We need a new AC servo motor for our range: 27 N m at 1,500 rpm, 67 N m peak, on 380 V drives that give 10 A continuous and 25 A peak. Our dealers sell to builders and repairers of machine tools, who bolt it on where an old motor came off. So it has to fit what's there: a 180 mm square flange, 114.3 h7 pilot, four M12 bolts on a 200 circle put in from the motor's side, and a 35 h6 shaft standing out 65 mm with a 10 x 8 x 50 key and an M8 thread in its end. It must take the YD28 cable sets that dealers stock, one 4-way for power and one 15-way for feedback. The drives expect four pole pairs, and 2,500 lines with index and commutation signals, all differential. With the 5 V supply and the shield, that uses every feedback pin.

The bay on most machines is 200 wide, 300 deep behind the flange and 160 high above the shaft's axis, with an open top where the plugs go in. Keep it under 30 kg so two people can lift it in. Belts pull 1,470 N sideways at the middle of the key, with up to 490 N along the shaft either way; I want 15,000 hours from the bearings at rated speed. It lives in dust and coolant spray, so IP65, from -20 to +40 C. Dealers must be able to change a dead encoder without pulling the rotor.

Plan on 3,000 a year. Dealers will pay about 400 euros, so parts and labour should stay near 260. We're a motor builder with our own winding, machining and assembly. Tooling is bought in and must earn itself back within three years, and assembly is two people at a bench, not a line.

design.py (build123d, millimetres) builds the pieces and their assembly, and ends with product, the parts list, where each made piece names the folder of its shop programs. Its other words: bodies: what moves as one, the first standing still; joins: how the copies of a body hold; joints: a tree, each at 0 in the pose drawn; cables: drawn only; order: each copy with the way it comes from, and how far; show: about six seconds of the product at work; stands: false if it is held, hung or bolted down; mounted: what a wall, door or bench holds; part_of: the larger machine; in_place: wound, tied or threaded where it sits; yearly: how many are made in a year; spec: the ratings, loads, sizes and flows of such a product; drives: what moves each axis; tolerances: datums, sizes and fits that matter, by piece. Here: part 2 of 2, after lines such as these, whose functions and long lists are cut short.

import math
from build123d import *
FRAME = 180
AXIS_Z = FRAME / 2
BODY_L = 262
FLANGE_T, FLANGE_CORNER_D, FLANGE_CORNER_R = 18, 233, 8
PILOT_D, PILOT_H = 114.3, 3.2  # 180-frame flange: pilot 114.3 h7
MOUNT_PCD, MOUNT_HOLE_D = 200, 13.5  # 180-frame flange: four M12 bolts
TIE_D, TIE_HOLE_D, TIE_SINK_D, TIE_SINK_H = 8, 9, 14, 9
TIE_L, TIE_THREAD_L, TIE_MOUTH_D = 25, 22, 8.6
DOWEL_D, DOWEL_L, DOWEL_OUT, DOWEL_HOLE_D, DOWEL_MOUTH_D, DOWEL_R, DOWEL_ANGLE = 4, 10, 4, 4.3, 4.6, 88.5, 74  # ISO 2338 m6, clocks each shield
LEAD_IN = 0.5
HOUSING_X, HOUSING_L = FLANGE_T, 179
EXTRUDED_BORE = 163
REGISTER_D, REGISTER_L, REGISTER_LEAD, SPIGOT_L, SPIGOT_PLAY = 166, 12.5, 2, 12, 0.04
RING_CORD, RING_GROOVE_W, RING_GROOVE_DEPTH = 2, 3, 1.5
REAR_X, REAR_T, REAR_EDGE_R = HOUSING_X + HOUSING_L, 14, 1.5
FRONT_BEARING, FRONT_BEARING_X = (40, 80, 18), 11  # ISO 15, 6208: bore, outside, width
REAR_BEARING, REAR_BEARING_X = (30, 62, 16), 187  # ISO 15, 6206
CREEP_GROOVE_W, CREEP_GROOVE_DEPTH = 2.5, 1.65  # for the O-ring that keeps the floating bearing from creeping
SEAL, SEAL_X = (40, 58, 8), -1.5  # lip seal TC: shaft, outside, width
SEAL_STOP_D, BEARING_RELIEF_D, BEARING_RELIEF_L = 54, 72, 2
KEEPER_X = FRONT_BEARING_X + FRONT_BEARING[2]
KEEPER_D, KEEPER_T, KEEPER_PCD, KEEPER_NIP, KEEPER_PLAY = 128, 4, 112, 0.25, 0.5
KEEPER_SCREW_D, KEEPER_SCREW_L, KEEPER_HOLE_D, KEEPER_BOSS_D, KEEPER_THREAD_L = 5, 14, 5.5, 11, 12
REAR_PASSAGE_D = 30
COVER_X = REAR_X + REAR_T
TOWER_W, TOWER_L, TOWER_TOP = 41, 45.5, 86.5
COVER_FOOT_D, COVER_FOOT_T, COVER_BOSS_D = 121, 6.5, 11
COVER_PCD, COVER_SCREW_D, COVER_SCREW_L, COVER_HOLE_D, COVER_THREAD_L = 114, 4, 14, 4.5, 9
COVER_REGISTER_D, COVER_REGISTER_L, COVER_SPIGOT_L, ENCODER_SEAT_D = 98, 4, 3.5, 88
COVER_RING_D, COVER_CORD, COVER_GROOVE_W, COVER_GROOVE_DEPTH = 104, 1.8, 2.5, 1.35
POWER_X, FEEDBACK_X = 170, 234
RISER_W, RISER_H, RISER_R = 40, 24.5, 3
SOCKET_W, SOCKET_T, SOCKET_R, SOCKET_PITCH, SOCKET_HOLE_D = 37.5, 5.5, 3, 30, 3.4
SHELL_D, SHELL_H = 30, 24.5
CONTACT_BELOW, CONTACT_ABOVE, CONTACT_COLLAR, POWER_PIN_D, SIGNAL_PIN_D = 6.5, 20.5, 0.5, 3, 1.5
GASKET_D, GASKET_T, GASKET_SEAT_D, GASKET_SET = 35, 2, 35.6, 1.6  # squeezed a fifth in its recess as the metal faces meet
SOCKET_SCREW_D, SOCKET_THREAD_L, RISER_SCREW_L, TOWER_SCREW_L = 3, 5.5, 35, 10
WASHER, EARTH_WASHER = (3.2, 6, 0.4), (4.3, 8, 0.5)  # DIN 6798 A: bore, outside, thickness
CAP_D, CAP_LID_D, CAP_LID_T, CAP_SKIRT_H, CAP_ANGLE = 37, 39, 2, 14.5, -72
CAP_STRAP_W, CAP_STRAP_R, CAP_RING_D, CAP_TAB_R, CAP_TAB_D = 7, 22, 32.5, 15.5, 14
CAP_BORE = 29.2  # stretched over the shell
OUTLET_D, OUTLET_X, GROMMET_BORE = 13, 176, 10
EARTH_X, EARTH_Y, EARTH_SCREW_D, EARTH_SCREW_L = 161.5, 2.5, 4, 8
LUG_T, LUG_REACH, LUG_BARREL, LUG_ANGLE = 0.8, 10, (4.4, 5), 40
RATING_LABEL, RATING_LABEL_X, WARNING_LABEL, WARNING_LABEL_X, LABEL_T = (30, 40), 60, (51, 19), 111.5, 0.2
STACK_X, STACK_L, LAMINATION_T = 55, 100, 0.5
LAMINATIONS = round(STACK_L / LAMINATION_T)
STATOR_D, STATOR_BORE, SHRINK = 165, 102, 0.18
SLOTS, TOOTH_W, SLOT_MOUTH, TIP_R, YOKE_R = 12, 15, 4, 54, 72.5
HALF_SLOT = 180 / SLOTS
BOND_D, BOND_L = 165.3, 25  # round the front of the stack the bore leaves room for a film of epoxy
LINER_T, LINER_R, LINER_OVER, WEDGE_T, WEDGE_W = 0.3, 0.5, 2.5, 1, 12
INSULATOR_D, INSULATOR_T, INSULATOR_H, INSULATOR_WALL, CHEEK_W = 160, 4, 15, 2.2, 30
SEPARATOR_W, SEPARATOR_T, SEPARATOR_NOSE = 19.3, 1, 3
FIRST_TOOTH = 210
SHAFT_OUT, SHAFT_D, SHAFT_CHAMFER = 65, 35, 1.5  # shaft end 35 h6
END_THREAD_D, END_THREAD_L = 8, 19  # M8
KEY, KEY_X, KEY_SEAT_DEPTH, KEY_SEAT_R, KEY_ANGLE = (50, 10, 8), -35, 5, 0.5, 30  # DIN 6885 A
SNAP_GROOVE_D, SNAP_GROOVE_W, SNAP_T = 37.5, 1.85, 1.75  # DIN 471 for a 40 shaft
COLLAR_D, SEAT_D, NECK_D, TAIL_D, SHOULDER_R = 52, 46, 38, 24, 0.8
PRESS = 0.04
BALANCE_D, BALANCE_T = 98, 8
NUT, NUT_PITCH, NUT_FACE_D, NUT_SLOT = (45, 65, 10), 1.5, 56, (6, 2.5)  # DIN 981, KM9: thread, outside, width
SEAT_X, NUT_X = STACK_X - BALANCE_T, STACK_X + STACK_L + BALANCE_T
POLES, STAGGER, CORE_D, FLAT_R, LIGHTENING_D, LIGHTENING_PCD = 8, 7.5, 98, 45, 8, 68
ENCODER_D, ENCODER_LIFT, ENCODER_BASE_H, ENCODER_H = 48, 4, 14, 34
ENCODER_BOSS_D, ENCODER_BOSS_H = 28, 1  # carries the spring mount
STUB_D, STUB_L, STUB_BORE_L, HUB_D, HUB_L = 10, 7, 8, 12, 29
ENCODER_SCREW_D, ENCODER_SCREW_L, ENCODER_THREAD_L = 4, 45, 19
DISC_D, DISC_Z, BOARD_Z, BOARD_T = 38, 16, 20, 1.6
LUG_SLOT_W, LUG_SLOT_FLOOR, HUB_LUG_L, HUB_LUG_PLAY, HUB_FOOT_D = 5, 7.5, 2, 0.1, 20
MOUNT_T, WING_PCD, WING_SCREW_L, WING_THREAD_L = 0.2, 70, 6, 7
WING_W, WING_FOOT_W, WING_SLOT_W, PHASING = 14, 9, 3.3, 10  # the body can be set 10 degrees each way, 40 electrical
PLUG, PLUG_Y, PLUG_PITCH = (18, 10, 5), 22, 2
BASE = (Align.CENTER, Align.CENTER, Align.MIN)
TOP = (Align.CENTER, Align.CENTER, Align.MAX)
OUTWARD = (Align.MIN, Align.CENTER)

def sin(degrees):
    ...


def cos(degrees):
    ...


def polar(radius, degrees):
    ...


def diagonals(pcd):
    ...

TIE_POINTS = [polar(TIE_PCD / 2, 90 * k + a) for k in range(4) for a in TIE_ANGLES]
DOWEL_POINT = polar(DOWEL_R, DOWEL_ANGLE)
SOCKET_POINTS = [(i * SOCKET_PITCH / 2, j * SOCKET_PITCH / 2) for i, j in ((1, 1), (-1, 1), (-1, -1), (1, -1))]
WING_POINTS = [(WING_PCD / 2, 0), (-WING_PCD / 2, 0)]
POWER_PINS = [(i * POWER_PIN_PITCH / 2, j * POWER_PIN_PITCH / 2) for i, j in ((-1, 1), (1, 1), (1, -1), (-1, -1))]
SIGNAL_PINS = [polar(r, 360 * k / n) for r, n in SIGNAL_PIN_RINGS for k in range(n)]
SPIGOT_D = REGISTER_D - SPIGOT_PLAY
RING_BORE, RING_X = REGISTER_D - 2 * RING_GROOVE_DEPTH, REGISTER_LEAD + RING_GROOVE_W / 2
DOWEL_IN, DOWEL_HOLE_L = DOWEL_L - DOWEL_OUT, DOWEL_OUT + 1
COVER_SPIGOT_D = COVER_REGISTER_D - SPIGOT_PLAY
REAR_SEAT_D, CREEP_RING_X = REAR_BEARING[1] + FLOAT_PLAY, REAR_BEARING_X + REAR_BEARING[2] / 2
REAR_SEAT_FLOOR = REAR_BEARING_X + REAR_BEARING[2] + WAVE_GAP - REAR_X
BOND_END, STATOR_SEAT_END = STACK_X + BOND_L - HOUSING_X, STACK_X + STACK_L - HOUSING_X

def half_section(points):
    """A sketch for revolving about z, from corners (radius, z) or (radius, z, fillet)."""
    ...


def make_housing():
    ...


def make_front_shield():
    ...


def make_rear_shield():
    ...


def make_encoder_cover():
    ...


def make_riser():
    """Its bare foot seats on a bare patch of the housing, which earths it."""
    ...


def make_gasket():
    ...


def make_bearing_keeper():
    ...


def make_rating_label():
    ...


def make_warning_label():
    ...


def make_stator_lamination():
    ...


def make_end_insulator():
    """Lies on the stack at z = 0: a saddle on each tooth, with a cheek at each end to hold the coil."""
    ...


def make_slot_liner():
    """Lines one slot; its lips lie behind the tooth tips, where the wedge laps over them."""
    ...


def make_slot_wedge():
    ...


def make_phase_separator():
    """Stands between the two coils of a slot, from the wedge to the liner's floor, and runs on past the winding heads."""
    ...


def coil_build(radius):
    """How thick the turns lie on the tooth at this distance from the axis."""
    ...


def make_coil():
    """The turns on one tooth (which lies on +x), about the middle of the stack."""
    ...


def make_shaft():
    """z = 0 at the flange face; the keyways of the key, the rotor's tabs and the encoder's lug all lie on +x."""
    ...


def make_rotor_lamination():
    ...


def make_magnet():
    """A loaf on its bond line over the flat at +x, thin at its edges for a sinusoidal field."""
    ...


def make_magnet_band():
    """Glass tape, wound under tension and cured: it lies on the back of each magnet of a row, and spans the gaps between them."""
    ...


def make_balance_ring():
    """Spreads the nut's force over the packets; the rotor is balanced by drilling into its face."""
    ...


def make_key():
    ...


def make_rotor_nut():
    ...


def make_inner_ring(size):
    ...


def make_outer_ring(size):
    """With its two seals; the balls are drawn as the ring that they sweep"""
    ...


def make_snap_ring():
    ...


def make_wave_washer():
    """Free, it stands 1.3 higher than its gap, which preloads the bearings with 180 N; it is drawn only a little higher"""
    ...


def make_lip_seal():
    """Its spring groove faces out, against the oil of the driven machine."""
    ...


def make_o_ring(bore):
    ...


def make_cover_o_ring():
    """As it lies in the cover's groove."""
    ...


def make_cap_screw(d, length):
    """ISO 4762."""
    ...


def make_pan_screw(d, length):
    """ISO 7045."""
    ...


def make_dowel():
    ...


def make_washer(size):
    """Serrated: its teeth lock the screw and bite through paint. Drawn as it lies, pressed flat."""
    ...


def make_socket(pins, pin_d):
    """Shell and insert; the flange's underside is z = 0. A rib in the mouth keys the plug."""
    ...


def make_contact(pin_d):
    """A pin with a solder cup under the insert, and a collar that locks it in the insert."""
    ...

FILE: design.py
def make_dust_cap():
    """In the frame of its socket: skirt, lid with a pull tab on +x, and a strap to a ring round the socket's neck."""
    skirt, top = SHELL_H - CAP_SKIRT_H, SHELL_H + CAP_LID_T
    with BuildPart() as cap:
        with BuildSketch(Plane.XY.offset(SHELL_H)):
            Circle(CAP_LID_D / 2)
            with Locations((CAP_TAB_R, 0)):
                Circle(CAP_TAB_D / 2)
        extrude(amount=CAP_LID_T)
        fillet(cap.faces().sort_by(Axis.Z)[-1].edges(), 0.6)
        with BuildSketch(Plane.XY.offset(top)):
            Circle(SHELL_D / 2 + 1)
            Circle(SHELL_D / 2 - 1, mode=Mode.SUBTRACT)
        extrude(amount=-0.3, mode=Mode.SUBTRACT)
        with Locations((0, 0, skirt)):
            Cylinder(CAP_D / 2, CAP_SKIRT_H, align=BASE)
        with Locations((0, 0, SOCKET_T)):
            Cylinder(CAP_RING_D / 2, 2, align=BASE)
        with BuildSketch(Plane.XZ):
            with BuildLine():
                for inset, ends in ((0, (top - 0.7, SOCKET_T + 0.3)), (1.2, (top - 1.9, SOCKET_T + 1.5))):
                    Spline((0.8 - CAP_LID_D / 2, ends[0]), (inset - CAP_STRAP_R, SHELL_H - CAP_SKIRT_H / 2), (inset * 0.7 - CAP_D / 2 - 1.5, skirt - 1.6 + inset * 0.7), (0.8 - CAP_RING_D / 2, ends[1]))
                Line((0.8 - CAP_LID_D / 2, top - 0.7), (0.8 - CAP_LID_D / 2, top - 1.9))
                Line((0.8 - CAP_RING_D / 2, SOCKET_T + 0.3), (0.8 - CAP_RING_D / 2, SOCKET_T + 1.5))
            make_face()
        extrude(amount=CAP_STRAP_W / 2, both=True)
        Cylinder(CAP_BORE / 2, SHELL_H, align=BASE, mode=Mode.SUBTRACT)
    return cap.part


def make_grommet():
    """z = 0 on the housing's top; its barb catches under the wall."""
    bore, outside, wall = GROMMET_BORE / 2, OUTLET_D / 2 + 0.1, (FRAME - EXTRUDED_BORE) / 2 + 0.4
    with BuildPart() as grommet:
        revolve(half_section([(bore, -wall - 2), (outside - 0.5, -wall - 2), (outside + 0.7, -wall), (outside, -wall), (outside, 0), (outside + 1.4, 0),
                              (outside + 1.4, 1.5), (bore, 1.5)]), Axis.Z)
    return grommet.part


def make_earth_lug():
    """A ring terminal; its crimp barrel lies on +x."""
    with BuildPart() as lug:
        with BuildSketch():
            Circle(EARTH_WASHER[1] / 2)
            Rectangle(LUG_REACH - 1, LUG_BARREL[0] - 1, align=OUTWARD)
            Circle(EARTH_WASHER[0] / 2, mode=Mode.SUBTRACT)
        extrude(amount=LUG_T)
        with BuildSketch(Plane.YZ.offset(LUG_REACH)):
            with Locations((0, LUG_BARREL[0] / 2 + 0.1)):
                Circle(LUG_BARREL[0] / 2)
        extrude(amount=-LUG_BARREL[1])
    return lug.part


def make_encoder_hub():
    """Stub, hub and code disc; z = 0 on the end of the motor's shaft. The lug on +x sets the disc's tracks to the magnets."""
    bore, stub, hub, foot = ENCODER_SCREW_D / 2 + 0.15, STUB_D / 2 - 0.01, HUB_D / 2, HUB_FOOT_D / 2
    with BuildPart() as part:
        revolve(half_section([(bore, -STUB_L), (stub - LEAD_IN, -STUB_L), (stub, LEAD_IN - STUB_L), (stub, 0), (foot, 0), (foot, ENCODER_LIFT - 1),
                              (hub, ENCODER_LIFT - 1), (hub, DISC_Z), (DISC_D / 2, DISC_Z), (DISC_D / 2, DISC_Z + 1), (hub, DISC_Z + 1), (hub, HUB_L), (bore, HUB_L)]), Axis.Z)
        with BuildSketch():
            with Locations((LUG_SLOT_FLOOR + KEY_SEAT_R, 0)):
                Rectangle(foot, LUG_SLOT_W - HUB_LUG_PLAY, align=OUTWARD)
            Circle(foot, mode=Mode.INTERSECT)
        extrude(amount=-HUB_LUG_L)
        chamfer(part.edges().filter_by(Axis.X).group_by(Axis.Z)[0], 0.3)
    return part.part


def make_encoder_body():
    """Holds the encoder's bearings and its lamp. The spring mount is fast to the boss alone, so that its wings are free to flex."""
    r, boss, underside = ENCODER_D / 2, ENCODER_BOSS_D / 2, ENCODER_LIFT + ENCODER_BOSS_H
    with BuildPart() as part:
        revolve(half_section([(HUB_D / 2 + 0.03, ENCODER_LIFT), (boss, ENCODER_LIFT), (boss, underside), (r, underside), (r, BOARD_Z), (r - 3, BOARD_Z),
                              (r - 3, ENCODER_BASE_H), (HUB_D / 2 + 0.03, ENCODER_BASE_H)]), Axis.Z)
        with Locations((0, 3 - DISC_D / 2, ENCODER_BASE_H)):
            Cylinder(2.4, 1.5, align=BASE)
    return part.part


def make_encoder_board():
    """Photodetector under it; comparator, two line drivers and the header on top."""
    with BuildPart() as board:
        with BuildSketch(Plane.XY.offset(BOARD_Z)):
            Circle(ENCODER_D / 2 - 1.5)
            Circle(HUB_D / 2 + 1, mode=Mode.SUBTRACT)
        extrude(amount=BOARD_T)
        with Locations((0, 3 - DISC_D / 2, BOARD_Z)):
            Box(8, 6, 2, align=TOP)
        with Locations((0, 0, BOARD_Z + BOARD_T)):
            with PolarLocations(14.5, 3, 180, 270):
                Box(4.4, 10, 1.6, align=BASE)
            with Locations((0, PLUG_Y - PLUG[1] / 2 - 2.5)):
                Box(PLUG[0] + 2, 5, PLUG[2], align=BASE)
    return board.part


def make_encoder_cap():
    r = ENCODER_D / 2
    with BuildPart() as cap:
        revolve(half_section([(r - 1.5, BOARD_Z), (r, BOARD_Z), (r, ENCODER_H - 1), (r - 1, ENCODER_H), (4.5, ENCODER_H), (4.5, ENCODER_H - 1.5),
                              (r - 1.5, ENCODER_H - 1.5)]), Axis.Z)
        with Locations((0, r, BOARD_Z + BOARD_T)):
            Box(PLUG[0] + 0.2, 10, PLUG[2] + 0.2, align=BASE, mode=Mode.SUBTRACT)
            with Locations((0, 0, PLUG[2])):
                Box(3.2, 10, 1.2, align=BASE, mode=Mode.SUBTRACT)
    return cap.part


def make_encoder_mount():
    """The leaf spring that keeps the encoder from turning and follows the shaft's end: two wings, with arc slots for setting the commutation."""
    lift, knee, wing = ENCODER_LIFT - MOUNT_T, ENCODER_D / 2 + 2, WING_PCD / 2
    half = [(knee, lift), (knee + 3, 0), (wing, 0)]
    under = [(-x, z) for x, z in half[::-1]] + half
    slots = [CenterArc((0, 0), wing, side - PHASING, 2 * PHASING) for side in (0, 180)]
    with BuildPart() as mount:
        with BuildSketch(Plane.XZ):
            Polygon(*under, *[(x, z + MOUNT_T) for x, z in under[::-1]], align=None)
        extrude(amount=WING_W / 2, both=True)
        with Locations((0, 0, lift)):
            Cylinder(ENCODER_D / 2 - 1, MOUNT_T, align=BASE)
            Cylinder(HUB_FOOT_D / 2 + 1, MOUNT_T, align=BASE, mode=Mode.SUBTRACT)
        for width, mode in ((WING_FOOT_W, Mode.ADD), (WING_SLOT_W, Mode.SUBTRACT)):
            with BuildSketch():
                for slot in slots:
                    SlotArc(slot, width)
            extrude(amount=MOUNT_T, mode=mode)
    return mount.part


def make_encoder_plug():
    """Keyed by a rib on its back."""
    with BuildPart() as plug:
        with Locations((0, PLUG_Y, BOARD_Z + BOARD_T)):
            Box(*PLUG, align=BASE)
            with Locations((0, 0, PLUG[2])):
                Box(3, PLUG[1], 1, align=BASE)
    return plug.part


# ---------------------------------------------------------------- places
FLIP, ON_EDGE = Rot(180, 0, 0), Plane.ZX.location
STACK_MID, STACK_END = STACK_X + STACK_L / 2, STACK_X + STACK_L
LAYERS = [STACK_X + k * LAMINATION_T for k in range(LAMINATIONS)]
ROWS = [(STACK_MID + row * STACK_L / 4, KEY_ANGLE - row * STAGGER / 2) for row in (-1, 1)]  # where each row of magnets lies, and its angle
TOOTH_ANGLES = [FIRST_TOOTH - 360 * k / SLOTS for k in range(SLOTS)]
POWER_Z, FEEDBACK_Z = FRAME + RISER_H, AXIS_Z + TOWER_TOP
SOCKETS = [Pos(POWER_X, 0, POWER_Z), Pos(FEEDBACK_X, 0, FEEDBACK_Z)]
GASKET_SINK = (GASKET_T - GASKET_SET) / 2
EARTH = Pos(EARTH_X, EARTH_Y, FRAME)


def along(x, angle=0, point=(0, 0)):
    """On the motor's axis at x, turned by angle, then moved to a point of that cross-section."""
    return Pos(x, 0, AXIS_Z) * Plane.YZ.location * Rot(0, 0, angle) * Pos(*point)


if __name__ == "__main__":
    stator_lamination, rotor_lamination, magnet, band = make_stator_lamination(), make_rotor_lamination(), make_magnet(), make_magnet_band()
    insulator, liner, wedge, separator, coil = make_end_insulator(), make_slot_liner(), make_slot_wedge(), make_phase_separator(), make_coil()
    balance_ring, joint_ring, gasket, dust_cap, washer = make_balance_ring(), make_o_ring(RING_BORE), make_gasket(), make_dust_cap(), make_washer(WASHER)
    tie_screw, keeper_screw, dowel = make_cap_screw(TIE_D, TIE_L), make_cap_screw(KEEPER_SCREW_D, KEEPER_SCREW_L), make_dowel()
    cover_screw, wing_screw = make_cap_screw(COVER_SCREW_D, COVER_SCREW_L), make_pan_screw(SOCKET_SCREW_D, WING_SCREW_L)
    riser_screw, tower_screw = make_pan_screw(SOCKET_SCREW_D, RISER_SCREW_L), make_pan_screw(SOCKET_SCREW_D, TOWER_SCREW_L)
    power_contact, signal_contact = make_contact(POWER_PIN_D), make_contact(SIGNAL_PIN_D)
    assembly = Compound(children=[
        along(HOUSING_X) * make_housing(),  # Housing-1
        along(0) * make_front_shield(),  # Front shield-1
        along(REAR_X) * make_rear_shield(),  # Rear shield-1
        along(COVER_X) * make_encoder_cover(),  # Encoder cover-1
        Pos(POWER_X, 0, FRAME) * make_riser(),  # Riser-1
        *[along(x) * stator_lamination for x in LAYERS],  # Stator lamination
        *[place * insulator for place in (along(STACK_X) * FLIP, along(STACK_END))],  # End insulator
        *[along(STACK_X, a + HALF_SLOT) * liner for a in TOOTH_ANGLES],  # Slot liner
        *[along(STACK_MID, a + HALF_SLOT, (TIP_R + LINER_T, 0)) * Rot(0, 90, 0) * wedge for a in TOOTH_ANGLES],  # Slot wedge
        *[along(STACK_MID, a + HALF_SLOT, (TIP_R + LINER_T + WEDGE_T, -SEPARATOR_T / 2)) * ON_EDGE * separator for a in TOOTH_ANGLES],  # Phase separator
        *[along(STACK_MID, a) * coil for a in TOOTH_ANGLES],  # Stator coil
        along(0, KEY_ANGLE) * make_shaft(),  # Shaft-1
        along(KEY_X, KEY_ANGLE) * make_key(),  # Key-1
        *[along(x, KEY_ANGLE) * rotor_lamination for x in LAYERS if x < STACK_MID],  # Rotor lamination
        *[along(x + LAMINATION_T, KEY_ANGLE) * FLIP * rotor_lamination for x in LAYERS if x >= STACK_MID],  # Rotor lamination
        *[along(x, angle + 360 * k / POLES) * magnet for x, angle in ROWS for k in range(POLES)],  # Rotor magnet
        *[along(x, angle) * band for x, angle in ROWS],  # Magnet band
        *[along(x) * balance_ring for x in (SEAT_X, STACK_END)],  # Balance ring
        along(NUT_X, KEY_ANGLE) * make_rotor_nut(),  # Rotor nut, thread lock-1
        along(FRONT_BEARING_X) * make_inner_ring(FRONT_BEARING),  # Front bearing inner ring-1
        along(FRONT_BEARING_X) * make_outer_ring(FRONT_BEARING),  # Front bearing outer ring-1
        along(REAR_BEARING_X) * make_inner_ring(REAR_BEARING),  # Rear bearing inner ring-1
        along(REAR_BEARING_X) * make_outer_ring(REAR_BEARING),  # Rear bearing outer ring-1
        along(FRONT_BEARING_X - SNAP_T) * make_snap_ring(),  # Snap ring-1
        along(KEEPER_X) * make_bearing_keeper(),  # Bearing keeper-1
        *[along(KEEPER_X + KEEPER_T, 0, p) * keeper_screw for p in diagonals(KEEPER_PCD)],  # Keeper screw, thread lock
        along(REAR_BEARING_X + REAR_BEARING[2]) * make_wave_washer(),  # Wave washer-1
        along(SEAL_X) * make_lip_seal(),  # Shaft seal-1
        *[along(x) * joint_ring for x in (HOUSING_X + RING_X, REAR_X - RING_X)],  # Shield O-ring
        along(CREEP_RING_X) * make_o_ring(REAR_BEARING[1]),  # Bearing O-ring-1
        *[along(x, 0, DOWEL_POINT) * dowel for x in (HOUSING_X - DOWEL_OUT, REAR_X - DOWEL_IN)],  # Shield dowel
        along(COVER_X + COVER_GROOVE_DEPTH / 2) * make_cover_o_ring(),  # Cover O-ring-1
        *[along(TIE_SINK_H, 0, p) * FLIP * tie_screw for p in TIE_POINTS],  # Shield screw, thread lock
        *[along(COVER_X - TIE_SINK_H, 0, p) * tie_screw for p in TIE_POINTS],  # Shield screw, thread lock
        *[along(COVER_X + COVER_FOOT_T, 0, p) * cover_screw for p in diagonals(COVER_PCD)],  # Cover screw, thread lock
        along(COVER_X, KEY_ANGLE) * make_encoder_hub(),  # Encoder hub-1
        along(COVER_X) * make_encoder_body(),  # Encoder body-1
        along(COVER_X) * make_encoder_board(),  # Encoder board-1
        along(COVER_X) * make_encoder_cap(),  # Encoder cap-1
        along(COVER_X) * make_encoder_mount(),  # Encoder spring mount-1
        along(COVER_X) * make_encoder_plug(),  # Encoder plug-1
        along(COVER_X + HUB_L) * make_cap_screw(ENCODER_SCREW_D, ENCODER_SCREW_L),  # Encoder screw, thread lock-1
        *[along(COVER_X + MOUNT_T, 0, p) * wing_screw for p in WING_POINTS],  # Mount screw, thread lock
        Pos(OUTLET_X, 0, FRAME) * make_grommet(),  # Grommet-1
        EARTH * Rot(0, 0, LUG_ANGLE) * make_earth_lug(),  # Earth lug-1
        EARTH * Pos(0, 0, LUG_T) * make_washer(EARTH_WASHER),  # Earth washer-1
        EARTH * Pos(0, 0, LUG_T + EARTH_WASHER[2]) * make_pan_screw(EARTH_SCREW_D, EARTH_SCREW_L),  # Earth screw-1
        *[place * Pos(0, 0, -GASKET_SET - GASKET_SINK) * gasket for place in (Pos(POWER_X, 0, FRAME + GASKET_SET), *SOCKETS)],  # Gasket
        SOCKETS[0] * make_socket(POWER_PINS, POWER_PIN_D),  # Power socket-1
        *[SOCKETS[0] * Pos(*p) * power_contact for p in POWER_PINS],  # Power contact
        SOCKETS[1] * make_socket(SIGNAL_PINS, SIGNAL_PIN_D),  # Feedback socket-1
        *[SOCKETS[1] * Pos(*p) * signal_contact for p in SIGNAL_PINS],  # Feedback contact
        *[socket * Pos(*p, SOCKET_T) * washer for socket in SOCKETS for p in SOCKET_POINTS],  # Socket washer
        *[SOCKETS[0] * Pos(*p, SOCKET_T + WASHER[2]) * riser_screw for p in SOCKET_POINTS],  # Power socket screw
        *[SOCKETS[1] * Pos(*p, SOCKET_T + WASHER[2]) * tower_screw for p in SOCKET_POINTS],  # Feedback socket screw
        *[socket * Rot(0, 0, CAP_ANGLE) * dust_cap for socket in SOCKETS],  # Dust cap
        Pos(RATING_LABEL_X, 0, FRAME) * make_rating_label(),  # Rating label-1
        Pos(WARNING_LABEL_X, -FRAME / 2, AXIS_Z) * Rot(90, 0, 0) * make_warning_label(),  # Warning label-1
    ])


# ---------------------------------------------------------------- wiring
def at(x, radius, angle):
    return [x, radius * cos(angle), AXIS_Z + radius * sin(angle)]


def coil_end(tooth, radius, side):
    """A point on the rear head of a coil: its start on one side of the middle, its end on the other."""
    return at(STACK_END + INSULATOR_T + coil_build(radius), radius, TOOTH_ANGLES[tooth] + side * math.degrees(COIL_END_Y / radius))


def cable(d, finish, *points):
    return {"d": d, "finish": finish, "through": [["frame", list(place), list(way)] for place, way in points]}


def round_axis(x, radius, angle, hand):
    """A point of a run round the axis, with its heading; hand is +1 toward larger angles."""
    return at(x, radius, angle), (0, -hand * sin(angle), hand * cos(angle))


def link(first, second, radius, finish):
    """A sleeved link from the end of one coil to the start of a later one, laid round behind the winding heads."""
    start, end, turn = TOOTH_ANGLES[first], TOOTH_ANGLES[second], math.degrees(LINK_BEND / radius)
    steps = max(round((start - end) / 30), 1)
    between = [start - 1.5 * turn - (start - end - 3 * turn) * k / steps for k in range(steps + 1)]
    return cable(LINK_D, finish, (coil_end(first, radius, -1), (1, 0, 0)), *[round_axis(LINK_X, radius, a, -1) for a in between], (coil_end(second, radius, 1), (-1, 0, 0)))


def star_link(first):
    """Joins the end of one phase's last coil to the end of the next one's."""
    middle = (TOOTH_ANGLES[first] + TOOTH_ANGLES[first + 1]) / 2 - math.degrees(COIL_END_Y / STAR_R)
    return cable(LINK_D, "white plastic", (coil_end(first, STAR_R, -1), (1, 0, 0)), round_axis(LINK_X + 4, STAR_R, middle, -1), (coil_end(first + 1, STAR_R, -1), (-1, 0, 0)))


UP = (0, 0, 1)
PHASE_FINISH = ("red plastic", "yellow plastic", "blue plastic")
CORE_COLOURS = ("green", "red", "black", "green", "yellow", "brown", "yellow", "brown", "blue", "grey", "white", "grey", "blue", "green", "white")
LINK_D, LINK_R, STAR_R, LINK_X, LINK_BEND, COIL_END_Y = 2.5, (56.5, 59.5, 62.5), 65.5, 173.5, 7.5, 2.5
LEAD_D, LEAD_R, LEAD_X, LEAD_BEND, EARTH_LOOP_R = 3, 70, (178.5, 182, 185.5), 9, 12
SIGNAL_D, CORE_PITCH, HARNESS_R = 1, 1.15, 37


def phase_lead(phase):
    """From the first coil of a phase, round a hairpin that gives slack for soldering, through the grommet and the riser, to its pin."""
    pin = (POWER_X + POWER_PINS[phase][0], POWER_PINS[phase][1], POWER_Z - CONTACT_BELOW)
    lane, x, start, back = polar(2.6, 180 - 120 * phase), LEAD_X[phase], TOOTH_ANGLES[phase], LEAD_R - 2 * LEAD_BEND
    outlet, turn = (OUTLET_X + lane[0], lane[1]), start + 12
    hairpin = [round_axis(x, LEAD_R, turn, 1), (at(x, LEAD_R - LEAD_BEND, turn + 8.5), (0, -cos(turn), -sin(turn))), round_axis(x, back, turn, -1)]
    run = [round_axis(x, back, a, -1) for a in range(round(start) - 12, 100, -30)]
    return cable(LEAD_D, PHASE_FINISH[phase], (coil_end(phase, LEAD_R, 1), (1, 0, 0)), *hairpin, *run,
                 ((*outlet, FRAME - 11), UP), ((*outlet, FRAME + 1.5), UP), (pin, UP))


def earth_wire():
    """From pin 4, most of a turn round the inside of the riser for slack, to the lug."""
    pin = (POWER_X + POWER_PINS[3][0], POWER_PINS[3][1], POWER_Z - CONTACT_BELOW)
    loop = [((POWER_X + EARTH_LOOP_R * cos(a), EARTH_LOOP_R * sin(a), FRAME + z), (-sin(a), cos(a), -0.3)) for a, z in ((-50, 12), (-8, 9), (34, 6))]
    lug = (EARTH_X + LUG_REACH * cos(LUG_ANGLE), EARTH_Y + LUG_REACH * sin(LUG_ANGLE), FRAME + LUG_BARREL[0] / 2)
    return cable(LEAD_D, "green plastic", (pin, (0, -0.9, -0.4)), *loop, (lug, (-cos(LUG_ANGLE), -sin(LUG_ANGLE), 0)))


def encoder_core(k):
    """One core of the harness: from the plug once round the encoder, so that the cover comes off with it plugged in, and up the tower to its pin."""
    row, column = divmod(k, 8)
    plug = (COVER_X + BOARD_Z + BOARD_T + PLUG[2] / 2 + (row - 0.5) * PLUG_PITCH, (column - 3.5) * PLUG_PITCH, AXIS_Z + PLUG_Y + PLUG[1] / 2)
    wide, deep = (1.5 - column // 2) * CORE_PITCH, (2 * row + column % 2 - 1.5) * CORE_PITCH
    loop = [round_axis(FEEDBACK_X + deep, HARNESS_R + wide, a, -1) for a in range(60, -241, -50)]
    x, y = sorted(SIGNAL_PINS, key=lambda p: (p[0] > 1, p[1]))[k]
    return cable(SIGNAL_D, CORE_COLOURS[k] + " plastic", (plug, UP), *loop, ((FEEDBACK_X + deep, -8 - wide, FEEDBACK_Z - 38), UP),
                 ((FEEDBACK_X + x, y, FEEDBACK_Z - CONTACT_BELOW), UP))


# ---------------------------------------------------------------- product
def copies(name, count, first=1):
    return [f"{name}-{k}" for k in range(first, first + count)]


def put(names, way, travel, **more):
    return {"put": [names] if isinstance(names, str) else names, "from": way, "travel": travel, **more}


def made(folder, material, finish, **more):
    return {"folder": folder, "material": material, "finish": finish, **more}


def bought(name, material, finish, grams, **more):
    return {"bought": name, "material": material, "finish": finish, "grams": grams, **more}


def unit(name, material, finish, grams):
    return bought({"encoder": "incremental optical encoder 48 mm, 2500 lines with UVW for 4 pole pairs, keyed stub, line driver, 5 V 0.2 A, -20 to 100 C",
                   "power": "circular socket YD28, 4 pins, 500 V 25 A, square flange",
                   "feedback": "circular socket YD28, 15 pins, 250 V 5 A, square flange",
                   "6208": "deep-groove ball bearing 6208-2RS 40x80x18",
                   "6206": "deep-groove ball bearing 6206-2RS 30x62x16"}[name], material, finish, grams)


FRONT, REAR = [-1, 0, 0], [1, 0, 0]
BLACK = "#171719 paint"
STATOR_STACK, ROTOR_STACK = copies("Stator lamination", LAMINATIONS), copies("Rotor lamination", LAMINATIONS)
PACKETS, BONDED = (ROTOR_STACK[:LAMINATIONS // 2], ROTOR_STACK[LAMINATIONS // 2:]), round(BOND_L / LAMINATION_T)
COILS, LINERS, WEDGES, SEPARATORS = (copies(name, SLOTS) for name in ("Stator coil", "Slot liner", "Slot wedge", "Phase separator"))
MAGNETS, BANDS, DOWELS = copies("Rotor magnet", 2 * POLES), copies("Magnet band", 2), copies("Shield dowel", 2)
ENCODER = ["Encoder hub-1", "Encoder body-1", "Encoder board-1", "Encoder cap-1", "Encoder spring mount-1"]

product = {
    "name": "AC servo motor, 180 frame, 27 N m",
    "yearly": 3000,
    "pieces": {
        "Housing": made("housing", "aluminium 6063-T6", BLACK),
        "Front shield": made("front_shield", "aluminium A356", "aluminium", inside=BLACK),  # coated, then faced bright
        "Rear shield": made("rear_shield", "aluminium A356", BLACK),
        "Encoder cover": made("encoder_cover", "aluminium A380", BLACK),
        "Riser": made("riser", "aluminium 6063-T6", BLACK),
        "Shaft": made("shaft", "steel C45", "steel"),
        "Stator lamination": made("stator_lamination", "electrical steel M400-50A", "steel"),
        "Rotor lamination": made("rotor_lamination", "electrical steel M400-50A", "steel"),
        "End insulator": made("end_insulator", "PBT-GF30 V0", "#e6dfc8 plastic"),
        "Slot liner": made("slot_liner", "PPSU", "#efe9d2 plastic"),
        "Slot wedge": made("slot_wedge", "PPSU", "#d9c27a plastic"),
        "Phase separator": made("phase_separator", "PPSU", "#d9c27a plastic"),
        "Balance ring": made("balance_ring", "aluminium 6061-T6", "aluminium"),
        "Bearing keeper": made("bearing_keeper", "structural steel S355", "zinc steel"),
        "Gasket": made("gasket", "rubber NBR", "black rubber"),
        "Rating label": made("rating_label", "PET", "white plastic"),
        "Warning label": made("warning_label", "PET", "white plastic"),
        "Stator coil": bought("enamelled copper winding wire 2 x 1.06 mm, class F, 41 turns", "copper", "copper", 178),  # wound in place, and drawn as one solid
        "Rotor magnet": bought("NdFeB N38SH loaf magnet 32x5x49.6, nickel plated", "NdFeB", "nickel", 47),
        "Magnet band": bought("glass banding tape 10 x 0.15, resin impregnated, class H", "glass-fibre epoxy", "#d8cf9a plastic", 9),  # two layers, drawn as one solid
        "Key": bought("parallel key DIN 6885 A 10x8x50", "steel C45", "steel", 30),
        "Front bearing inner ring": unit("6208", "bearing steel 100Cr6", "steel", 110),
        "Front bearing outer ring": unit("6208", "bearing steel 100Cr6", "steel", 260),
        "Rear bearing inner ring": unit("6206", "bearing steel 100Cr6", "steel", 58),
        "Rear bearing outer ring": unit("6206", "bearing steel 100Cr6", "steel", 142),
        "Rotor nut, thread lock": bought("slotted lock nut DIN 981 KM9 M45x1.5", "steel C45", "steel", 119,
                                         threads=[{"male": False, "d": NUT[0], "pitch": NUT_PITCH, "from": [0, 0, 0], "to": [0, 0, NUT[2]]}]),
        "Snap ring": bought("circlip DIN 471 40x1.75", "spring steel", "blackened steel", 6, flexible=True),
        "Wave washer": bought("wave spring washer 61x52x0.6, 4 waves, free height 3.8, 180 N at 2.5", "spring steel", "blackened steel", 4, flexible=True),
        "Shaft seal": bought("radial shaft lip seal TC 40x58x8 NBR", "rubber NBR", "black rubber", 18),
        "Shield O-ring": {"bought": f"ORING {RING_BORE:g}x{RING_CORD}", "material": "rubber NBR"},
        "Bearing O-ring": {"bought": f"ORING {REAR_BEARING[1]}x{RING_CORD}", "material": "rubber NBR"},
        "Shield dowel": {"bought": f"ISO2338 {DOWEL_D}x{DOWEL_L}"},
        "Cover O-ring": bought("O-ring ISO 3601, bore 122, cord 1.8, NBR", "rubber NBR", "black rubber", 1.2),
        "Shield screw, thread lock": {"bought": f"ISO4762 M{TIE_D}x{TIE_L}", "finish": "blackened steel"},
        "Keeper screw, thread lock": {"bought": f"ISO4762 M{KEEPER_SCREW_D}x{KEEPER_SCREW_L}", "finish": "blackened steel"},
        "Cover screw, thread lock": {"bought": f"ISO4762 M{COVER_SCREW_D}x{COVER_SCREW_L}", "finish": "blackened steel"},
        "Encoder screw, thread lock": {"bought": f"ISO4762 M{ENCODER_SCREW_D}x{ENCODER_SCREW_L}", "finish": "blackened steel"},
        "Mount screw, thread lock": {"bought": f"ISO7045 M{SOCKET_SCREW_D}x{WING_SCREW_L}"},
        "Earth screw": {"bought": f"ISO7045 M{EARTH_SCREW_D}x{EARTH_SCREW_L}"},
        "Power socket screw": {"bought": f"ISO7045 M{SOCKET_SCREW_D}x{RISER_SCREW_L}", "finish": "nickel"},
        "Feedback socket screw": {"bought": f"ISO7045 M{SOCKET_SCREW_D}x{TOWER_SCREW_L}", "finish": "nickel"},
        "Socket washer": bought("serrated lock washer DIN 6798 A 3.2", "stainless spring steel 301", "stainless steel", 0.06),
        "Earth washer": bought("serrated lock washer DIN 6798 A 4.3", "stainless spring steel 301", "stainless steel", 0.14),
        "Encoder hub": unit("encoder", "stainless steel 303", "stainless steel", 39),
        "Encoder body": unit("encoder", "aluminium 6061-T6", "aluminium", 60),
        "Encoder board": unit("encoder", "FR4", "green plastic", 8),
        "Encoder cap": unit("encoder", "PBT-GF30", "grey plastic", 8),
        "Encoder spring mount": unit("encoder", "stainless spring steel 301", "stainless steel", 2.8),
        "Encoder plug": bought("crimp plug, 2 x 8 ways at 2 mm, keyed and latched", "PA6", "white plastic", 1),
        "Power socket": unit("power", "zinc", BLACK, 55),
        "Power contact": unit("power", "brass C360", "gold", 2),
        "Feedback socket": unit("feedback", "zinc", BLACK, 55),
        "Feedback contact": unit("feedback", "brass C360", "gold", 0.4),
        "Dust cap": bought("tethered dust cap for YD28 sockets", "rubber EPDM", "#2a2b2e rubber", 9),
        "Grommet": bought("cable grommet 13x10", "rubber NBR", "black rubber", 1),
        "Earth lug": bought("earth ring terminal M4, 2.5 mm2", "copper", "tin", 1),
    },
    "bodies": {
        "frame": ["Housing-1"],
        "rotor": ["Shaft-1", "Key-1", *ROTOR_STACK, *MAGNETS, *BANDS, *copies("Balance ring", 2), "Rotor nut, thread lock-1", "Front bearing inner ring-1",
                  "Rear bearing inner ring-1", "Snap ring-1", "Encoder hub-1", "Encoder screw, thread lock-1"],
    },
    "joins": [
        # the stack is TIG welded down its six notches, and the heated housing is shrunk over it; a hot housing can lose its grip,
        # so the stack goes in wet with class H epoxy, which cures in the hot housing: the bond alone holds over 30 times the peak torque
        *[[a, b, "weld"] for a, b in zip(STATOR_STACK, STATOR_STACK[1:])],
        *[[lamination, "Housing-1", "glue" if k < BONDED else "press"] for k, lamination in enumerate(STATOR_STACK)],
        *[[coil, insulator, "tie"] for coil in COILS for insulator in copies("End insulator", 2)],
        ["End insulator-1", STATOR_STACK[0], "glue"], ["End insulator-2", STATOR_STACK[-1], "glue"],
        *[[liner, coil, "glue"] for liner, coil in zip(LINERS, COILS)],
        *[[wedge, coil, "glue"] for wedge, coil in zip(WEDGES, COILS)],
        *[[separator, wedge, "glue"] for separator, wedge in zip(SEPARATORS, WEDGES)],
        # each packet is stacked on a keyed mandrel to its length within 0.25, a sheet more or less, and laser welded down its four notches
        *[[a, b, "weld"] for packet in PACKETS for a, b in zip(packet, packet[1:])],
        # the press fit centres the core; the tabs carry the torque, and the nut clamps rings and packets against the collar with 10 kN
        *[[piece, "Shaft-1", "press"] for piece in (*ROTOR_STACK, *copies("Balance ring", 2))],
        ["Key-1", "Shaft-1", "press"],
        # tight by the k5 journals and the m6 dowels, which are drawn at their nominal sizes
        *[[piece, "Shaft-1", "press"] for piece in ("Front bearing inner ring-1", "Rear bearing inner ring-1")],
        *[[dowel, "Housing-1", "press"] for dowel in DOWELS],
        *[[magnet, PACKETS[k // POLES][LAMINATIONS // 4], "glue"] for k, magnet in enumerate(MAGNETS)],
        *[[magnet, BANDS[k // POLES], "glue"] for k, magnet in enumerate(MAGNETS)],
        ["Shaft seal-1", "Front shield-1", "press"],  # its rubber jacket is 0.3 oversize, and is drawn as fitted
        ["Grommet-1", "Housing-1", "snap"],
        ["Encoder plug-1", "Encoder cap-1", "press"],  # it latches in the board's header, through the cap's window
        ["Dust cap-1", "Power socket-1", "press"], ["Dust cap-2", "Feedback socket-1", "press"],
        ["Rating label-1", "Housing-1", "glue"], ["Warning label-1", "Housing-1", "glue"],
    ],

    # The rotor runs 0.6 clear of the stator. The fits below put it 0.18 off centre at the worst, and sheets, magnets, bond and band take 0.22 more.
    # From the front bearing to the encoder's seat the lengths add to 0.25 each way; the wave washer and the encoder's spring take that up, with the bearings' play and the heat.
    "tolerances": {
        "Shaft": {"general": "ISO 2768-mK", "datums": [[COLLAR_D / 2 - 1.5, 0, KEEPER_X], [FRONT_BEARING[0] / 2, 0, FRONT_BEARING_X + FRONT_BEARING[2] / 2]], "features": [
            {"at": [-SHAFT_D / 2, 0, KEY_X], "size": "h6", "position": 0.02, "ra": 0.8},
            {"at": [FRONT_BEARING[0] / 2, 0, FRONT_BEARING_X + FRONT_BEARING[2] / 2], "size": [0, 0.013], "ra": 0.4},  # to the upper limit of k5
            {"at": [REAR_BEARING[0] / 2, 0, CREEP_RING_X], "size": [0, 0.011], "position": 0.02, "ra": 0.4},
            {"at": [-(SEAT_D + PRESS) / 2, 0, STACK_MID], "size": "js6", "position": 0.02, "ra": 0.8},
            {"at": [-STUB_D / 2, 0, COVER_X - STUB_BORE_L / 2], "size": "H7", "position": 0.02},
            {"at": [SHAFT_D / 2 - KEY_SEAT_DEPTH / 2, 0, KEY_X - KEY[0] / 2], "size": [-0.021, 0.015]},  # the key's seat is 10 P9 wide
            {"at": [NECK_D / 2 - 2, 0, REAR_BEARING_X], "place": 0.05},
            {"at": [-LUG_SLOT_FLOOR, 0, COVER_X], "place": 0.05}]},
        "Housing": {"general": "ISO 2768-mK", "datums": [[0, FRAME / 2 - 3, 0], [STATOR_D / 2, 0, STACK_MID - HOUSING_X]], "features": [
            {"at": [STATOR_D / 2, 0, STACK_MID - HOUSING_X], "size": "H7", "ra": 1.6},
            {"at": [BOND_D / 2, 0, BOND_END - BOND_L / 2], "size": "H9"},
            *[{"at": [REGISTER_D / 2, 0, z], "size": "H7", "position": 0.05, "ra": 1.6} for z in (REGISTER_L / 2, HOUSING_L - REGISTER_L / 2)],
            *[{"at": [*DOWEL_POINT, z], "d": DOWEL_D, "size": "H7", "position": 0.08} for z in (DOWEL_IN / 2, HOUSING_L - DOWEL_IN / 2)],
            {"at": [0, FRAME / 2 - 3, HOUSING_L], "place": 0.08}]},
        "Front shield": {"general": "ISO 2768-mK", "datums": [[0, FRAME / 2 - 3, FLANGE_T], [SPIGOT_D / 2, 0, FLANGE_T + SPIGOT_L - 3]], "features": [
            {"at": [SPIGOT_D / 2, 0, FLANGE_T + SPIGOT_L - 3], "size": "h6", "ra": 1.6},
            {"at": [PILOT_D / 2, 0, -PILOT_H / 2], "size": "h7", "position": 0.04},
            {"at": [FRONT_BEARING[1] / 2, 0, FRONT_BEARING_X + FRONT_BEARING[2] / 2], "size": "H7", "position": 0.03},
            {"at": [SEAL[1] / 2, 0, SEAL_X + SEAL[2] / 2], "size": "H8", "position": 0.08, "ra": 1.6},
            {"at": [BEARING_RELIEF_D / 2 + 2, 0, FRONT_BEARING_X], "place": 0.05}]},
        "Rear shield": {"general": "ISO 2768-mK", "datums": [[0, FRAME / 2 - 3, 0], [SPIGOT_D / 2, 0, 3 - SPIGOT_L]], "features": [
            {"at": [SPIGOT_D / 2, 0, 3 - SPIGOT_L], "size": "h6", "ra": 1.6},
            *[{"at": [REAR_SEAT_D / 2, 0, CREEP_RING_X - REAR_X + side * CREEP_GROOVE_W], "size": "H6", "position": 0.03, "ra": 0.8} for side in (1, -1)],
            {"at": [COVER_SPIGOT_D / 2, 0, REAR_T + COVER_SPIGOT_L / 2], "size": "h8"},
            {"at": [REAR_PASSAGE_D / 2 + 5, 0, REAR_SEAT_FLOOR], "place": 0.05},
            {"at": [0, WING_PCD / 2, REAR_T], "place": 0.05}]},
        "Encoder cover": {"general": "ISO 2768-mK", "features": [{"at": [COVER_REGISTER_D / 2, 0, COVER_REGISTER_L / 2], "size": "H8"}]},
        # the punched fits stay tight over the life of the die: the stator by 0.08 to 0.24, the rotor by 0.02 to 0.11
        "Stator lamination": {"features": [{"at": [*polar((STATOR_D + SHRINK) / 2, HALF_SLOT), LAMINATION_T / 2], "size": [-0.06, 0.06]},
                                           {"at": [STATOR_BORE / 2, 0, LAMINATION_T / 2], "size": [-0.05, 0.05]}]},
        "Rotor lamination": {"features": [{"at": [-SEAT_D / 2, 0, LAMINATION_T / 2], "size": [-0.06, 0.015]}]},
        "Balance ring": {"general": "ISO 2768-fK", "features": [{"at": [SEAT_D / 2, 0, BALANCE_T / 2], "size": "H7"}]},
    },
    "joints": [{"name": "shaft", "type": "hinge", "on": "frame", "moves": "rotor", "at": [0, 0, AXIS_Z], "axis": [1, 0, 0]}],
    "drives": [{"joint": "shaft", "by": ["Stator coil-1", "Rotor magnet-1"], "rated": 27, "peak": 67, "speed": 9000, "brake": False}],
    # Supply and signals; the servo drive, with its fuses, overload trip, contactor and stop circuit, stands in its own cabinet.
    #   380 V three-phase, 10 A rated and 25 A peak, from the drive: power socket (25 A) pins 1 U red, 2 V yellow, 3 W blue; 2.5 mm2 leads to
    #     coils 1, 2 and 3; sleeved links join every third coil in series; coils 10, 11 and 12 meet in the star.
    #   Protective earth: power socket pin 4, 2.5 mm2, to the lug under its own screw in the housing. Shields, cover and riser are earthed
    #     through their bare seats, the sockets' shells through the serrated washers.
    #   5 V, 0.2 A, from the drive: feedback socket pins 2 and 3 to the encoder's plug; pin 1 is the shield.
    #   Encoder to the drive's line receivers: pins 4 to 15, B+ Z- U+ Z+ U- A+ V+ W+ V- A- B- W-.
    # Leads and links are laced to the rear winding heads, and the harness has a braided shield; neither is drawn
    "cables": [
        *[phase_lead(phase) for phase in range(3)],
        *[link(k, k + 3, LINK_R[k % 3], PHASE_FINISH[k % 3]) for k in range(SLOTS - 3)],
        *[star_link(k) for k in (SLOTS - 3, SLOTS - 2)],
        earth_wire(),
        *[encoder_core(k) for k in range(len(SIGNAL_PINS))],
    ],
    "order": [
        {"put": ["Housing-1"]},
        {"group": "stator", "steps": [
            {"put": STATOR_STACK[:1]},
            *[put(lamination, REAR, 5) for lamination in STATOR_STACK[1:]],
            put(LINERS, REAR, 110),
            put("End insulator-1", FRONT, 20), put("End insulator-2", REAR, 20),
            {"put": COILS, "in_place": "wound"},
            put(WEDGES, REAR, 120), put(SEPARATORS, REAR, 135)]},
        # the stack's mandrel has a blade in a slot's mouth and a pin in the dowel's hole, and so sets the teeth to the housing within a degree
        put("@stator", FRONT, 160), put(DOWELS[0], FRONT, 10), put(DOWELS[1], REAR, 10),
        *[{"group": name, "steps": [{"put": packet[:1]}, *[put(lamination, REAR, 5) for lamination in packet[1:]]]}
          for name, packet in zip(("front packet", "rear packet"), PACKETS)],
        # the keeper is screwed down on the bench, away from the magnets
        {"group": "front", "steps": [
            {"put": ["Front shield-1"]},
            put(["Front bearing inner ring-1", "Front bearing outer ring-1"], REAR, 25),
            put("Bearing keeper-1", REAR, 10), put(copies("Keeper screw, thread lock", 4), REAR, 20),
            put("Shield O-ring-1", REAR, 20)]},
        {"group": "rotor", "steps": [
            {"put": ["Shaft-1"]},
            put("Balance ring-1", REAR, 170), put("@front packet", REAR, 165), put("@rear packet", REAR, 115),
            put("Balance ring-2", REAR, 60), put("Rotor nut, thread lock-1", REAR, 55),  # clamped before the magnets are bonded on
            *[put(magnet, [0, *polar(1, ROWS[k // POLES][1] + 360 * k / POLES)], 20) for k, magnet in enumerate(MAGNETS)],
            {"put": BANDS, "in_place": "wound"},
            put(["Rear bearing inner ring-1", "Rear bearing outer ring-1"], REAR, 30),
            # a tube through the seal's seat presses on the front bearing's inner ring, and then pushes the snap ring home
            put("@front", FRONT, 105), put("Snap ring-1", FRONT, 80)]},
        put("@rotor", FRONT, 200),
        put(copies("Shield screw, thread lock", 8), FRONT, 35),
        # the power socket is soldered on while the rear is open, so that the leads' slack can be drawn back and laced down
        put("Grommet-1", UP, 15), put("Earth lug-1", UP, 10), put("Earth washer-1", UP, 10), put("Earth screw-1", UP, 15),
        put("Gasket-1", UP, 15), put("Riser-1", UP, 15), put("Gasket-2", UP, 10),
        put(["Power socket-1", *copies("Power contact", 4)], UP, 15),
        put(copies("Socket washer", 4), UP, 25), put(copies("Power socket screw", 4), UP, 40),
        {"group": "rear", "steps": [
            {"put": ["Rear shield-1"]},
            put("Wave washer-1", FRONT, 25), put("Bearing O-ring-1", FRONT, 15), put("Shield O-ring-2", FRONT, 15)]},
        put("@rear", REAR, 35),
        put(copies("Shield screw, thread lock", 8, 9), REAR, 35),
        put("Shaft seal-1", FRONT, 75),
        # phasing: the hub's lug brings the tracks within 3 degrees of the magnets; with the rotor held by direct current from U to V and W,
        # the body is turned in its slots to the edge of track U, and only then are the mount's screws tightened
        put(ENCODER, REAR, 15), put("Encoder screw, thread lock-1", REAR, 55), put(copies("Mount screw, thread lock", 2), REAR, 40),
        # the feedback socket comes with its harness soldered on; the plug passes through the tower's roof
        {"group": "cover", "steps": [
            {"put": ["Encoder cover-1"]},
            put("Gasket-3", UP, 10),
            put(["Feedback socket-1", *copies("Feedback contact", len(SIGNAL_PINS))], UP, 15),
            put(copies("Socket washer", 4, 5), UP, 25), put(copies("Feedback socket screw", 4), UP, 30),
            put("Cover O-ring-1", FRONT, 10)]},
        put("Encoder plug-1", UP, 12),
        put("@cover", REAR, 45), put(copies("Cover screw, thread lock", 4), REAR, 60),
        put("Key-1", [0, *polar(1, KEY_ANGLE)], 12),
        put("Rating label-1", UP, 10), put("Warning label-1", [0, -1, 0], 10),
        put(copies("Dust cap", 2), UP, 25),
    ],
    "show": [{"move": {"shaft": 90}, "seconds": 0.7}, {"move": {"shaft": 180}, "seconds": 0.7}, {"move": {"shaft": 1440}, "seconds": 2.6},
             {"move": {"shaft": 0}, "seconds": 2}],
    "stands": False, "mounted": ["Front shield-1"], "part_of": "machine axis",
    "spec": {"size": [SHAFT_OUT + BODY_L, FRAME, POWER_Z + SHELL_H + CAP_LID_T], "grams": 25500, "volts": 380, "watts": 4300, "ip": 65,
             "celsius": [-20, 40], "rpm": 1500, "mates": [["Front shield-1", f"PCD {MOUNT_PCD}"], ["Shaft-1", f"M{END_THREAD_D}"]],
             "loads": [{"joint": "shaft", "newton_metres": 67}, {"on": "Shaft-1", "newtons": 1470, "way": [0, 0, -1], "at": [KEY_X, 0, AXIS_Z]},
                       {"on": "Shaft-1", "newtons": 490, "way": [1, 0, 0], "at": [-SHAFT_OUT, 0, AXIS_Z]}]},
}
